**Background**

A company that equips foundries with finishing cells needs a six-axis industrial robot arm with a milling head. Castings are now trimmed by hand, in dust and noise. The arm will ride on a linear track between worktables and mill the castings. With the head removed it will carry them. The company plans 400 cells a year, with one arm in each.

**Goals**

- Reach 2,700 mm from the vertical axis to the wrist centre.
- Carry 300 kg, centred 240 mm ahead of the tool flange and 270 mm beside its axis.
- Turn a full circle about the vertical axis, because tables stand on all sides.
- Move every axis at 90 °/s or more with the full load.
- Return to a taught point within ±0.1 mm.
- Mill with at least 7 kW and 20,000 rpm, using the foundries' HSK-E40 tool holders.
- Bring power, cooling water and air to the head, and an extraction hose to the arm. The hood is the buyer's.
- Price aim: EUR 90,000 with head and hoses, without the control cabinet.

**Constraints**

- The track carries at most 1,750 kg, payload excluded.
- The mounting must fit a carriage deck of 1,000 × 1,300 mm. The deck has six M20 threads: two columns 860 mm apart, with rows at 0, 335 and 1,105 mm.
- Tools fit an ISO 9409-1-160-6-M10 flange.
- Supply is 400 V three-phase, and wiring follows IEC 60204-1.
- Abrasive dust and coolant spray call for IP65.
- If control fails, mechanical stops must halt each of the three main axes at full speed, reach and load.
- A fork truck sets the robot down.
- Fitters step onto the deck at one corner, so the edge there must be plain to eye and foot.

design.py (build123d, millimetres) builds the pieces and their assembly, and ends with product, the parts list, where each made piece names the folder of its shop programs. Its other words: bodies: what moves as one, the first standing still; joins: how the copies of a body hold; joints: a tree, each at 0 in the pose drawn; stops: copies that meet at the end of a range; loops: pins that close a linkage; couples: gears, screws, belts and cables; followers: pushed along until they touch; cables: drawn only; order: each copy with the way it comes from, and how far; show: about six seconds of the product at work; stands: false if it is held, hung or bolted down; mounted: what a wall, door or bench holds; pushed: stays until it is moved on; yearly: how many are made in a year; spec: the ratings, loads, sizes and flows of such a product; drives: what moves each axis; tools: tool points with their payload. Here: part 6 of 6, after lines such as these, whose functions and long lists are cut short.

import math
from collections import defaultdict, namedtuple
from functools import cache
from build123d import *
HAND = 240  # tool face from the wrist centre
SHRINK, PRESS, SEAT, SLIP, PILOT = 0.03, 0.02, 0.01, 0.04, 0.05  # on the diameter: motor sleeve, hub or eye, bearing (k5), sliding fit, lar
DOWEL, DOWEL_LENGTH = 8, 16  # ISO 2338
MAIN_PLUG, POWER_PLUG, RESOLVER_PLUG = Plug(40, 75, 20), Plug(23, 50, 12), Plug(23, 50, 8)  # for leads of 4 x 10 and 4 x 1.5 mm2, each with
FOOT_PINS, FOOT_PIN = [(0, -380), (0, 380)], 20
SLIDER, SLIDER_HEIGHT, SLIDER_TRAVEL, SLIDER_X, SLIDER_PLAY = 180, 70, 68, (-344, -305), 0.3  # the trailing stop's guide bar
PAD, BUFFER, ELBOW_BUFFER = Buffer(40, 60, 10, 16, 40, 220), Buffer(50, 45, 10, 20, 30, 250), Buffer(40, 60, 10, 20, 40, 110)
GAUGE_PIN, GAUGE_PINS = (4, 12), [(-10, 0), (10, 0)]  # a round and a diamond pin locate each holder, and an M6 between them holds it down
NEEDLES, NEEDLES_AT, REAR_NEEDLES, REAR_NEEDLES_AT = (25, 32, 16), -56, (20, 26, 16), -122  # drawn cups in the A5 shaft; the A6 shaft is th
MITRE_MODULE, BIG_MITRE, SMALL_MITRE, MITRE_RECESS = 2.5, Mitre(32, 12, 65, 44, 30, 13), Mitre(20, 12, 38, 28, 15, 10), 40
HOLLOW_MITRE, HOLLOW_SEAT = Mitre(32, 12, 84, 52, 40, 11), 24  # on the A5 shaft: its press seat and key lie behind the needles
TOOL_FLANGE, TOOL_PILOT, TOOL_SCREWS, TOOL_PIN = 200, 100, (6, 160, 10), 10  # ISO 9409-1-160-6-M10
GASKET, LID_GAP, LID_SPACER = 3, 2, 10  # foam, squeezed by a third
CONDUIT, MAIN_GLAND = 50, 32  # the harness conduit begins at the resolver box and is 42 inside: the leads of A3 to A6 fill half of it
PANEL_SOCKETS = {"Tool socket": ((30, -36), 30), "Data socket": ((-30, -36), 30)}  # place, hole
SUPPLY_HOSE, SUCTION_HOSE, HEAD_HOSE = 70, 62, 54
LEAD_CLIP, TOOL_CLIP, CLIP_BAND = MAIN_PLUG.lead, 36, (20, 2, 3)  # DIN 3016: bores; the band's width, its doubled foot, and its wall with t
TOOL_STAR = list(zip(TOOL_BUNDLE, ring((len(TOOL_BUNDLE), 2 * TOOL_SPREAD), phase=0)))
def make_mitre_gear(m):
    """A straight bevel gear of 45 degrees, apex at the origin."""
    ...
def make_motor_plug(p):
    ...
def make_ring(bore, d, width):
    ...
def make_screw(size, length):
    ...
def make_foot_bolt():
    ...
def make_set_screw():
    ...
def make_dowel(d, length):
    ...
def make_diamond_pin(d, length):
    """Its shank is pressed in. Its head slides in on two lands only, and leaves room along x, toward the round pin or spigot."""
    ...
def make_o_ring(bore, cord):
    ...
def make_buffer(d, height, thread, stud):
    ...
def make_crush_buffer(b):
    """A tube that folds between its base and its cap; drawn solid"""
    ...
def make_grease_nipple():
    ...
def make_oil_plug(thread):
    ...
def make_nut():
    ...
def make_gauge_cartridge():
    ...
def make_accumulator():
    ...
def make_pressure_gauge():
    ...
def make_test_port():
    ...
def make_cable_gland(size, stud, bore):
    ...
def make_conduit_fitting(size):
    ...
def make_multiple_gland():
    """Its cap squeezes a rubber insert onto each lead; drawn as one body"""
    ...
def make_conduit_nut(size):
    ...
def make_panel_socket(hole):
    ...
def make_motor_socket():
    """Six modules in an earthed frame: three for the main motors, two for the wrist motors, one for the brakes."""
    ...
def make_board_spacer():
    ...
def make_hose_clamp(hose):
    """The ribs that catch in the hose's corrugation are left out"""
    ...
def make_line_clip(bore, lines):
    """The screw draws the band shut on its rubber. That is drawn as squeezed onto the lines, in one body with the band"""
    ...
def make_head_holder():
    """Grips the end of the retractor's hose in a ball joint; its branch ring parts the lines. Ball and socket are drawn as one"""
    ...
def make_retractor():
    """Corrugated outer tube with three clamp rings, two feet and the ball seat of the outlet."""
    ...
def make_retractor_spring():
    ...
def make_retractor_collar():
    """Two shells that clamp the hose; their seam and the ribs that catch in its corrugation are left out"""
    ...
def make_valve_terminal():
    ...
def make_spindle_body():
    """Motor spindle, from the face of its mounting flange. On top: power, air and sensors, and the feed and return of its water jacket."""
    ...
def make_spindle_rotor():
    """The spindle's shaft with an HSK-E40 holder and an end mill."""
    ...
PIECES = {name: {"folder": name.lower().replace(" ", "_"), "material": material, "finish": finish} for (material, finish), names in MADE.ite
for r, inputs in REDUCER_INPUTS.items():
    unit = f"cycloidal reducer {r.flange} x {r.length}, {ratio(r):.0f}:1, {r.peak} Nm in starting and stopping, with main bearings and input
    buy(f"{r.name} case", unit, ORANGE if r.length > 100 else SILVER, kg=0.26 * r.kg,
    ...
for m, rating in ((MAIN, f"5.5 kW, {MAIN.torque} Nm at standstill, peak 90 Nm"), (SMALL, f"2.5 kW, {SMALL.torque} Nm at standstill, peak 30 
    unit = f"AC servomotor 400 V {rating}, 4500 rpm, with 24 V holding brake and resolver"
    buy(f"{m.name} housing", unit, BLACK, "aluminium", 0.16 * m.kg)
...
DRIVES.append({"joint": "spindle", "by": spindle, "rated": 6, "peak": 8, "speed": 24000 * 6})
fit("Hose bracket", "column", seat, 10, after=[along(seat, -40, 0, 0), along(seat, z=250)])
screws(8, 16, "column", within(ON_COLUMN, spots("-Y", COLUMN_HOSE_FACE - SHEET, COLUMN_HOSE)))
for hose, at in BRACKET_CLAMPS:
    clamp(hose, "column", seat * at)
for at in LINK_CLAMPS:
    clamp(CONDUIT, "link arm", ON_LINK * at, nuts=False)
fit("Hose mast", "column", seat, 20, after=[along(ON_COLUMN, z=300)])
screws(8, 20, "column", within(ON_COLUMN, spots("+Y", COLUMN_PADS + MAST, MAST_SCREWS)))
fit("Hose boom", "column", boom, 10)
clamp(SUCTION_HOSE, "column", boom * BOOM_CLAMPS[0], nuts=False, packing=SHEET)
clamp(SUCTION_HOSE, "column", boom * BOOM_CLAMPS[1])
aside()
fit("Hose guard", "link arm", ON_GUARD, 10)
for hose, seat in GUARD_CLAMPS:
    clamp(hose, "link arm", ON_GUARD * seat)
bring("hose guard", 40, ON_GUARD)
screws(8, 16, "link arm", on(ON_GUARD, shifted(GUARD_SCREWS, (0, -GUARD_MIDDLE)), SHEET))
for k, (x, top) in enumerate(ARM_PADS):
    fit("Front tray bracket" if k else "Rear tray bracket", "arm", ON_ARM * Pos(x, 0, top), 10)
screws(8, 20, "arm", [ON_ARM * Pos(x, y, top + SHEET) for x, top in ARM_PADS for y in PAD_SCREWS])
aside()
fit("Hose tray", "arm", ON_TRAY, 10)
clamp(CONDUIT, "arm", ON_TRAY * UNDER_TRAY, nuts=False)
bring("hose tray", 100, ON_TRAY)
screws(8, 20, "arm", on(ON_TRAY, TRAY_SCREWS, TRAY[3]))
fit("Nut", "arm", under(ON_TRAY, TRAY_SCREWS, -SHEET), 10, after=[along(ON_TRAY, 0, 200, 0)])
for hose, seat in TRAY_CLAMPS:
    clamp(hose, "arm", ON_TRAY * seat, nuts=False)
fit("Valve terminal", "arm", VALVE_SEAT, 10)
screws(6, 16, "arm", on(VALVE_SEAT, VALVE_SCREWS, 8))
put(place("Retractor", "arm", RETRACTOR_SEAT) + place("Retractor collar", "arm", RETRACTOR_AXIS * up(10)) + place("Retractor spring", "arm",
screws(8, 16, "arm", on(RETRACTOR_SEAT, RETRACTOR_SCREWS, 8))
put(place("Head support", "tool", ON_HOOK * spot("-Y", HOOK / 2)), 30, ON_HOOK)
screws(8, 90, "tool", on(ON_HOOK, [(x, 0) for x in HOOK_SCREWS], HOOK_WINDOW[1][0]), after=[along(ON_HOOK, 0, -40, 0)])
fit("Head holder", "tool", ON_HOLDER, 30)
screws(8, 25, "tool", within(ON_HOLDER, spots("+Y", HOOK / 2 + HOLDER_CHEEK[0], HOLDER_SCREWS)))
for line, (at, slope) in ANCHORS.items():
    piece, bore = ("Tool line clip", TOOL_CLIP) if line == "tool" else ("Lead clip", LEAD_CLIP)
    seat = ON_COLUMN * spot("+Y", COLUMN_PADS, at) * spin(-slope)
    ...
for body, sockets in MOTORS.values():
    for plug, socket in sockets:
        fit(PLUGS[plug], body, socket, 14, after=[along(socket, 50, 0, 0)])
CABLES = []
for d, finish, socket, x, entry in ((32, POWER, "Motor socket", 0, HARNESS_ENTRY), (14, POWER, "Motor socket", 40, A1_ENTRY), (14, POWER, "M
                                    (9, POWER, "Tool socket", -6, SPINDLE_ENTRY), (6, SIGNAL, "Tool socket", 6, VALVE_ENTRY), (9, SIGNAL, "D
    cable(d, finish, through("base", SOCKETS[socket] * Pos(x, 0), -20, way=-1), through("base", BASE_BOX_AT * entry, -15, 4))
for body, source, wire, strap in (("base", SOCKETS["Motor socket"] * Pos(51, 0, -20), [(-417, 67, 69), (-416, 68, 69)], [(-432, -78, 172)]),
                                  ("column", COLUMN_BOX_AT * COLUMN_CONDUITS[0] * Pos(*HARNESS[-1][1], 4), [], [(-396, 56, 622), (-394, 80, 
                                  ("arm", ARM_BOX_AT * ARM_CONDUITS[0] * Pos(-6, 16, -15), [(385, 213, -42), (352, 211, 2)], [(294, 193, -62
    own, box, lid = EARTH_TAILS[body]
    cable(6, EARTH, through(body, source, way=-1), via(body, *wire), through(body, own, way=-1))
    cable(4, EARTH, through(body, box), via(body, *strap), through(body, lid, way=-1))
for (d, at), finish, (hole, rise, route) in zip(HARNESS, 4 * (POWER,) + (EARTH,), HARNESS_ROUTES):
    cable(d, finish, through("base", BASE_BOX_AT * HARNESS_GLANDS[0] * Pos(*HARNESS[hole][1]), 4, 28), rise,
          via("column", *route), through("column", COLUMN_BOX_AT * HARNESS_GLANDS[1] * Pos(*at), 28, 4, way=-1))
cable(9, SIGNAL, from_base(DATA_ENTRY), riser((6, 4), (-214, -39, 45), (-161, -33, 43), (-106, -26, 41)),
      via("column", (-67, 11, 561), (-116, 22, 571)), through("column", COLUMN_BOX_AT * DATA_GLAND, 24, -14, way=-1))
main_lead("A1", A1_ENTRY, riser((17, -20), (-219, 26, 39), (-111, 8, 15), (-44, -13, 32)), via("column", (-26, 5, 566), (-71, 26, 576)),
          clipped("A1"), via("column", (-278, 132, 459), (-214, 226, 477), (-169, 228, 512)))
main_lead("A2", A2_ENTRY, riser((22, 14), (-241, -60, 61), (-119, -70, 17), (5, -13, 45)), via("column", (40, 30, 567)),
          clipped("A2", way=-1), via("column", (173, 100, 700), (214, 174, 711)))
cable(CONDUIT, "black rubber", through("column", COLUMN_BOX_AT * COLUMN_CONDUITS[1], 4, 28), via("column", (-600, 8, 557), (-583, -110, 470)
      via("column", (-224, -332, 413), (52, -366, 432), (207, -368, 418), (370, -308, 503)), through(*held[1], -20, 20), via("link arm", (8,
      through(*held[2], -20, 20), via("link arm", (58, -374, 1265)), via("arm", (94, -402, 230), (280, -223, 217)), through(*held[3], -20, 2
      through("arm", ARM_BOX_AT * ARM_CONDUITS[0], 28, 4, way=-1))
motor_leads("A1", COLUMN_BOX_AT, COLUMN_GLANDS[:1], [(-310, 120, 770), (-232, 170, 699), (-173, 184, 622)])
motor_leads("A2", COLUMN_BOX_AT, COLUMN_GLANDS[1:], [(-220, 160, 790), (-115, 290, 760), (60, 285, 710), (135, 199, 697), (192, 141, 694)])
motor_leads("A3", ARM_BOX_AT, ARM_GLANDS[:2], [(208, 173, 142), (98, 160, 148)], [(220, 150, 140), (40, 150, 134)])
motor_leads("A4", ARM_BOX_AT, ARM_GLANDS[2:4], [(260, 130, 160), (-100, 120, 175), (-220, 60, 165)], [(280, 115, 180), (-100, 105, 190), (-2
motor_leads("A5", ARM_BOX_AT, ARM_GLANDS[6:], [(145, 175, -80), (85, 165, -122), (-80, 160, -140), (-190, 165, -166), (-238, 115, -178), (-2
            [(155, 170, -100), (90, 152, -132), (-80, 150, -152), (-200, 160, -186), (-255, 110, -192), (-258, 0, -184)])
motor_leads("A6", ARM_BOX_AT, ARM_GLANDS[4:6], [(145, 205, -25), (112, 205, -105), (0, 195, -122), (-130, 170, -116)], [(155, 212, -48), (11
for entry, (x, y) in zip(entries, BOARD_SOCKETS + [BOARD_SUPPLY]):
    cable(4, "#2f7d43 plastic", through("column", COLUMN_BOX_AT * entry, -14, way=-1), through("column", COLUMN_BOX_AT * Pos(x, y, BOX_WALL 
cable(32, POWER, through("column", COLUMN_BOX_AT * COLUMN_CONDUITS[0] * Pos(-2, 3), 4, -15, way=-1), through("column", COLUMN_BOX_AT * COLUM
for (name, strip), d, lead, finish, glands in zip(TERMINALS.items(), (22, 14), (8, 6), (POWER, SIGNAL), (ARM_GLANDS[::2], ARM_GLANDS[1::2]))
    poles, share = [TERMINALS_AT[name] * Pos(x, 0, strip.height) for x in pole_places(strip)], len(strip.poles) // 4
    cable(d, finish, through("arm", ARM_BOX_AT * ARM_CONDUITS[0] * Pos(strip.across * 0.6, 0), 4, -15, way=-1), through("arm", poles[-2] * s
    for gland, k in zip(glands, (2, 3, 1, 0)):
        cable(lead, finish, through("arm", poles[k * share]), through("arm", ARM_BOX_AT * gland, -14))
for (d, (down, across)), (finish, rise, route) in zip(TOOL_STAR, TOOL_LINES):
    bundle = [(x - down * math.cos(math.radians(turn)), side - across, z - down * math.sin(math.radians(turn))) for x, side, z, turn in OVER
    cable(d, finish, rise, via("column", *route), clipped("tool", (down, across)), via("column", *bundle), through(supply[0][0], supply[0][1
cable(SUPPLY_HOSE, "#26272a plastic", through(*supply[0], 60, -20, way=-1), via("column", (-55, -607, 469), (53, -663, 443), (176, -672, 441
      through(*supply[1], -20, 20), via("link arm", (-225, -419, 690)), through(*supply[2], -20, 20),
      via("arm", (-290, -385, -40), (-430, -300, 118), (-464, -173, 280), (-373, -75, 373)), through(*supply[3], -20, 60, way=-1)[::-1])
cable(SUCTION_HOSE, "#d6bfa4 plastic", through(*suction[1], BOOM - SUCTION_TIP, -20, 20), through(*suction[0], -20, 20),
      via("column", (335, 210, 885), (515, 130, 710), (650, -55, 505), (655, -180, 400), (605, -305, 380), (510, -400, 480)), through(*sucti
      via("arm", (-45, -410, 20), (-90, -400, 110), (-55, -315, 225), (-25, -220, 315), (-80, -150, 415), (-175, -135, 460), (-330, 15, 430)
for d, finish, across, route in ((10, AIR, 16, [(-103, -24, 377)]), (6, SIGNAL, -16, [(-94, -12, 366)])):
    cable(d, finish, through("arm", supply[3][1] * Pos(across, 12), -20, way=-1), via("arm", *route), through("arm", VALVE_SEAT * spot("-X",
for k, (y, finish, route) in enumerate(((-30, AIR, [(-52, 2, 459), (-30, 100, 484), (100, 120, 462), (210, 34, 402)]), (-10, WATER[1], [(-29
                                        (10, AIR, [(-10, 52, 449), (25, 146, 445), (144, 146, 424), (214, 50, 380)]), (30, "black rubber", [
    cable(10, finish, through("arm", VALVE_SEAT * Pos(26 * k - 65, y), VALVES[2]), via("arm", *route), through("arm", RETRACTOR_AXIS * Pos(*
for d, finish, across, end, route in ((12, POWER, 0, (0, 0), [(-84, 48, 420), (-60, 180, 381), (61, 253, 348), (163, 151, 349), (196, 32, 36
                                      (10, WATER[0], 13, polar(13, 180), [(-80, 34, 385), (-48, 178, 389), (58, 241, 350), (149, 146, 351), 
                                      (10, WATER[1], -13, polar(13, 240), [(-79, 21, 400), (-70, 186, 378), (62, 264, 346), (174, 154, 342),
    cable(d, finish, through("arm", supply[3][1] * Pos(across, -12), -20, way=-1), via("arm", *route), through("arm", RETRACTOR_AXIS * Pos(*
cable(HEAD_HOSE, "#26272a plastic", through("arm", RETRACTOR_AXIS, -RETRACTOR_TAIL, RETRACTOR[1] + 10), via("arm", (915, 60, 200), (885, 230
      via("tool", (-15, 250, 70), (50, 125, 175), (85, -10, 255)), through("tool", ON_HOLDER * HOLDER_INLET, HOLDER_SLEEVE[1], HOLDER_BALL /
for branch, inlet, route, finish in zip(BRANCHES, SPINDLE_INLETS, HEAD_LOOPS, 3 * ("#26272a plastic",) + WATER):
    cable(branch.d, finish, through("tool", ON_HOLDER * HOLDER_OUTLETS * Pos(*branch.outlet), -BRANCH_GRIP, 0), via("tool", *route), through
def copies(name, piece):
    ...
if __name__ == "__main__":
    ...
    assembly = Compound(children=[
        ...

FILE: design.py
        *copies("Lid spacer", make_ring(6.4, LID_SPACER, LID_GAP)),  # Lid spacer
        *copies("Oil plug M18", make_oil_plug(18)),  # Oil plug M18
        *copies("Oil plug M22", make_oil_plug(22)),  # Oil plug M22
        *copies("Power plug", make_motor_plug(POWER_PLUG)),  # Power plug
        *copies("Main power plug", make_motor_plug(MAIN_PLUG)),  # Main power plug
        *copies("Resolver plug", make_motor_plug(RESOLVER_PLUG)),  # Resolver plug
        *copies("Supply clamp", make_hose_clamp(SUPPLY_HOSE)),  # Supply clamp
        *copies("Suction clamp", make_hose_clamp(SUCTION_HOSE)),  # Suction clamp
        *copies("Conduit clamp", make_hose_clamp(CONDUIT)),  # Conduit clamp
        *copies("Lead clip", make_line_clip(LEAD_CLIP, [(LEAD_CLIP, (0, 0))])),  # Lead clip
        *copies("Tool line clip", make_line_clip(TOOL_CLIP, TOOL_STAR)),  # Tool line clip
        *copies("Head holder", make_head_holder()),  # Head holder
        *copies("Needle bearing", make_ring(NEEDLES[0] + SLIP, *NEEDLES[1:])),  # Needle bearing
        *copies("Rear needle bearing", make_ring(REAR_NEEDLES[0] + SLIP, *REAR_NEEDLES[1:])),  # Rear needle bearing
        *copies("Large mitre gear", make_mitre_gear(BIG_MITRE)),  # Large mitre gear
        *copies("Hollow mitre gear", make_mitre_gear(HOLLOW_MITRE)),  # Hollow mitre gear
        *copies("Small mitre gear", make_mitre_gear(SMALL_MITRE)),  # Small mitre gear
        *copies("Axis buffer", make_crush_buffer(BUFFER)),  # Axis buffer
        *copies("Elbow buffer", make_crush_buffer(ELBOW_BUFFER)),  # Elbow buffer
        *copies("Wrist buffer", make_buffer(20, 12, 6, 9)),  # Wrist buffer
        *copies("Stop pad", make_crush_buffer(PAD)),  # Stop pad
        *copies("Grease nipple", make_grease_nipple()),  # Grease nipple
        *copies("Gauge cartridge", make_gauge_cartridge()),  # Gauge cartridge
        *copies("Accumulator", make_accumulator()),  # Accumulator
        *copies("Pressure gauge", make_pressure_gauge()),  # Pressure gauge
        *copies("Test port", make_test_port()),  # Test port
        *copies("Cable gland", make_cable_gland(22, 7, 13)),  # Cable gland
        *copies("Main gland", make_cable_gland(MAIN_GLAND, 15, MAIN_PLUG.lead + 1)),  # Main gland
        *copies("Gland nut", make_conduit_nut(MAIN_GLAND)),  # Gland nut
        *copies("Conduit fitting M50", make_conduit_fitting(CONDUIT)),  # Conduit fitting M50
        *copies("Multiple gland", make_multiple_gland()),  # Multiple gland
        *copies("Conduit nut M50", make_conduit_nut(CONDUIT)),  # Conduit nut M50
        *copies("Motor socket", make_motor_socket()),  # Motor socket
        *copies("Tool socket", make_panel_socket(PANEL_SOCKETS["Tool socket"][1])),  # Tool socket
        *copies("Data socket", make_panel_socket(PANEL_SOCKETS["Data socket"][1])),  # Data socket
        *copies("Board spacer", make_board_spacer()),  # Board spacer
        *copies("Retractor", make_retractor()),  # Retractor
        *copies("Retractor collar", make_retractor_collar()),  # Retractor collar
        *copies("Retractor spring", make_retractor_spring()),  # Retractor spring
        *copies("Valve terminal", make_valve_terminal()),  # Valve terminal
        *copies("Spindle body", make_spindle_body()),  # Spindle body
        *copies("Spindle rotor", make_spindle_rotor()),  # Spindle rotor
        *copies("Foot bolt", make_foot_bolt()),  # Foot bolt
        *copies("Foot washer", make_ring(25, 44, 4)),  # Foot washer
        *copies("Set screw", make_set_screw()),  # Set screw
        *copies("Nut", make_nut()),  # Nut
        *copies("Dowel", make_dowel(DOWEL, DOWEL_LENGTH)),  # Dowel
        *copies("Diamond dowel", make_diamond_pin(DOWEL, DOWEL_LENGTH)),  # Diamond dowel
        *copies("Foot pin", make_dowel(FOOT_PIN, 40)),  # Foot pin
        *copies("Diamond foot pin", make_diamond_pin(FOOT_PIN, 40)),  # Diamond foot pin
        *copies("Tool pin", make_diamond_pin(TOOL_PIN, 20)),  # Tool pin
        *copies("Gauge pin", make_dowel(*GAUGE_PIN)),  # Gauge pin
        *copies("Diamond gauge pin", make_diamond_pin(*GAUGE_PIN)),  # Diamond gauge pin
        *copies("O-ring 399x2", make_o_ring(399, 2)),  # O-ring 399x2
        *copies("O-ring 100x3.5", make_o_ring(100, 3.5)),  # O-ring 100x3.5
        *copies("O-ring 344x2", make_o_ring(344, 2)),  # O-ring 344x2
        *copies("O-ring 283x2", make_o_ring(283, 2)),  # O-ring 283x2
        *copies("O-ring 189x2", make_o_ring(189, 2)),  # O-ring 189x2
        *copies("O-ring 31.5x2", make_o_ring(31.5, 2)),  # O-ring 31.5x2
        *copies("O-ring 165x2", make_o_ring(165, 2)),  # O-ring 165x2
        *copies("O-ring 176x2", make_o_ring(176, 2)),  # O-ring 176x2
        *copies("O-ring 106x2", make_o_ring(106, 2)),  # O-ring 106x2
        *copies("O-ring 32x2", make_o_ring(32, 2)),  # O-ring 32x2
        *copies("O-ring 65x2", make_o_ring(65, 2)),  # O-ring 65x2
        *copies("O-ring 51x2", make_o_ring(51, 2)),  # O-ring 51x2
        *copies("O-ring 48x2", make_o_ring(48, 2)),  # O-ring 48x2
        *copies("O-ring 56x2", make_o_ring(56, 2)),  # O-ring 56x2
        *copies("Screw M3x6", make_screw(3, 6)),  # Screw M3x6
        *copies("Screw M4x8", make_screw(4, 8)),  # Screw M4x8
        *copies("Screw M5x16", make_screw(5, 16)),  # Screw M5x16
        *copies("Screw M6x16", make_screw(6, 16)),  # Screw M6x16
        *copies("Screw M6x20", make_screw(6, 20)),  # Screw M6x20
        *copies("Screw M6x35", make_screw(6, 35)),  # Screw M6x35
        *copies("Screw M8x16", make_screw(8, 16)),  # Screw M8x16
        *copies("Screw M8x20", make_screw(8, 20)),  # Screw M8x20
        *copies("Screw M8x25", make_screw(8, 25)),  # Screw M8x25
        *copies("Screw M8x30", make_screw(8, 30)),  # Screw M8x30
        *copies("Screw M8x80", make_screw(8, 80)),  # Screw M8x80
        *copies("Screw M8x90", make_screw(8, 90)),  # Screw M8x90
        *copies("Screw M10x35", make_screw(10, 35)),  # Screw M10x35
        *copies("Screw M10x40", make_screw(10, 40)),  # Screw M10x40
        *copies("Screw M10x45", make_screw(10, 45)),  # Screw M10x45
        *copies("Screw M10x75", make_screw(10, 75)),  # Screw M10x75
        *copies("Screw M10x200", make_screw(10, 200)),  # Screw M10x200
        *copies("Screw M12x25", make_screw(12, 25)),  # Screw M12x25
        *copies("Screw M12x50", make_screw(12, 50)),  # Screw M12x50
        *copies("Screw M12x100", make_screw(12, 100)),  # Screw M12x100
        *copies("Screw M12x180", make_screw(12, 180)),  # Screw M12x180
        *copies("Screw M16x55", make_screw(16, 55)),  # Screw M16x55
        *copies("Screw M16x60", make_screw(16, 60)),  # Screw M16x60
        *copies("Screw M16x110", make_screw(16, 110)),  # Screw M16x110
        *copies("Screw M16x130", make_screw(16, 130)),  # Screw M16x130
        *copies("Screw M16x180", make_screw(16, 180)),  # Screw M16x180
        *copies("Screw M20x140", make_screw(20, 140)),  # Screw M20x140
    ])

product = {
    "name": "Six-axis industrial robot arm with milling head",
    "yearly": 400,
    "pieces": PIECES,

    "bodies": BODIES,
    "joins": JOINS,
    "joints": JOINTS,
    "loops": LOOPS,
    "couples": COUPLES,
    "followers": [{"joint": "trailing stop", "between": ["Stop slider-1", "Stop lug-1"], "pushed": True}],
    "stops": [{"joint": "trailing stop", "at": way * SLIDER_TRAVEL, "between": ["Stop slider-1", pad]} for way, pad in zip((1, -1), pads)],
    # With 300 kg at the load centre, head included, A3 holds at most 6,400 Nm, A4 and A5 1,650 and A6 800; A2 holds 13,900, of which the counterbalance takes 7,600.
    # These are the stretched-out poses, and moves draw on the peaks. At the top speeds the motors turn at 3,800 to 4,400 rpm; the controller slows
    # a loaded lift to the motors' peak power, and keeps each cycle's mean torque under the rating.
    "drives": DRIVES,
    "tools": [{"on": "Tool flange-1", "at": list((ON_TOOL * Pos(HAND, 0, 0)).position), "payload_kg": PAYLOAD}],
    # Supply rails, all from the control cabinet through the three sockets of the connector panel:
    #   motors: 400 V three-phase from six servo amplifiers, 1.3 Nm/A and 79 V at 1,000 rpm; A1 to A3 25 A, peak 70 A, on 10 mm2; A4 to A6 8.5 A, peak 23 A, on 1.5 mm2
    #     All leads are of the 90 C class. By IEC 60204-1 the four in the conduit bear 30 and 10 A, and those of A1 and A2, in free air, 37 A.
    #   brakes: 24 V, 1.2 A each, from the cabinet's two brake outputs, as a pair in each motor's power lead
    #   resolver board: 24 V, 0.25 A, in the data lead, with its two RS-422 pairs; every rail has its breaker or fuse in the cabinet
    #   earth: from the motor socket to its own stud in the base, by 10 mm2 in the harness to a stud in the resolver box and one in the arm box,
    #     in each box by a strap from a second stud to the lid, and as a core in each power lead to its motor
    # A1 and A2: power leads from the connector box, resolver leads from the resolver box. A3 to A6: singly through A1, then through the conduit to the arm box's terminal strips, then a lead to each plug.
    # Each resolver lead carries the winding's temperature sensor to its own input on the board.
    # Spindle (400 V, 18 A, from its inverter) and valves (24 V, 0.3 A): one lead each from the tool socket through A1 and the supply hose.
    # One air line from its coupling on the base goes with them to the valve terminal, which feeds the four lines to the head.
    # The spindle's water goes the same way from the two couplings on the base: 3 l/min from the cell's chiller take off 1 kW at a rise of 5 K.
    # A conduit or hose is drawn as one cable, without the cores in it
    # The stop buttons are on cabinet and pendant: their two channels cut all amplifiers and the inverter, and drop the brakes.
    "cables": CABLES,
    "order": BENCHES[0],
    "show": [
        {"move": {"A1": 45, "A2": 70, "A3": -45, "A4": 14, "A5": -25, "A6": -14}, "seconds": 2},
        {"move": {"A1": 45, "A2": 80, "A3": -42, "A4": 14, "A5": -38, "A6": -14, "spindle": 720}, "seconds": 0.8},
        {"move": {"A1": 85, "A2": 80, "A3": -42, "A4": 14, "A5": -38, "A6": -14, "spindle": 2160}, "seconds": 1.4},
        {"move": {"A1": 85, "A2": 66, "A3": -40, "A4": 60, "A5": -45, "A6": -20, "spindle": 2880}, "seconds": 1},
        {"move": {"A1": 0, "A2": 0, "A3": 0, "A4": 0, "A5": 0, "A6": 0}, "seconds": 2},
    ],
    "spec": {"grams": 1000 * (1130 + 280 + 30 + 40), "volts": 400, "ip": 65, "mates": [["Tool flange-1", "PCD 160"]],
             "loads": [{"on": "Tool flange-1", "newtons": 9.81 * PAYLOAD, "way": [0, 0, -1], "at": list(LOAD_CENTRE.position)}, {"in": "Cylinder barrel-1", "bar": 245}]},
    "stands": False,
    "mounted": ["Carriage plate-1"],
}
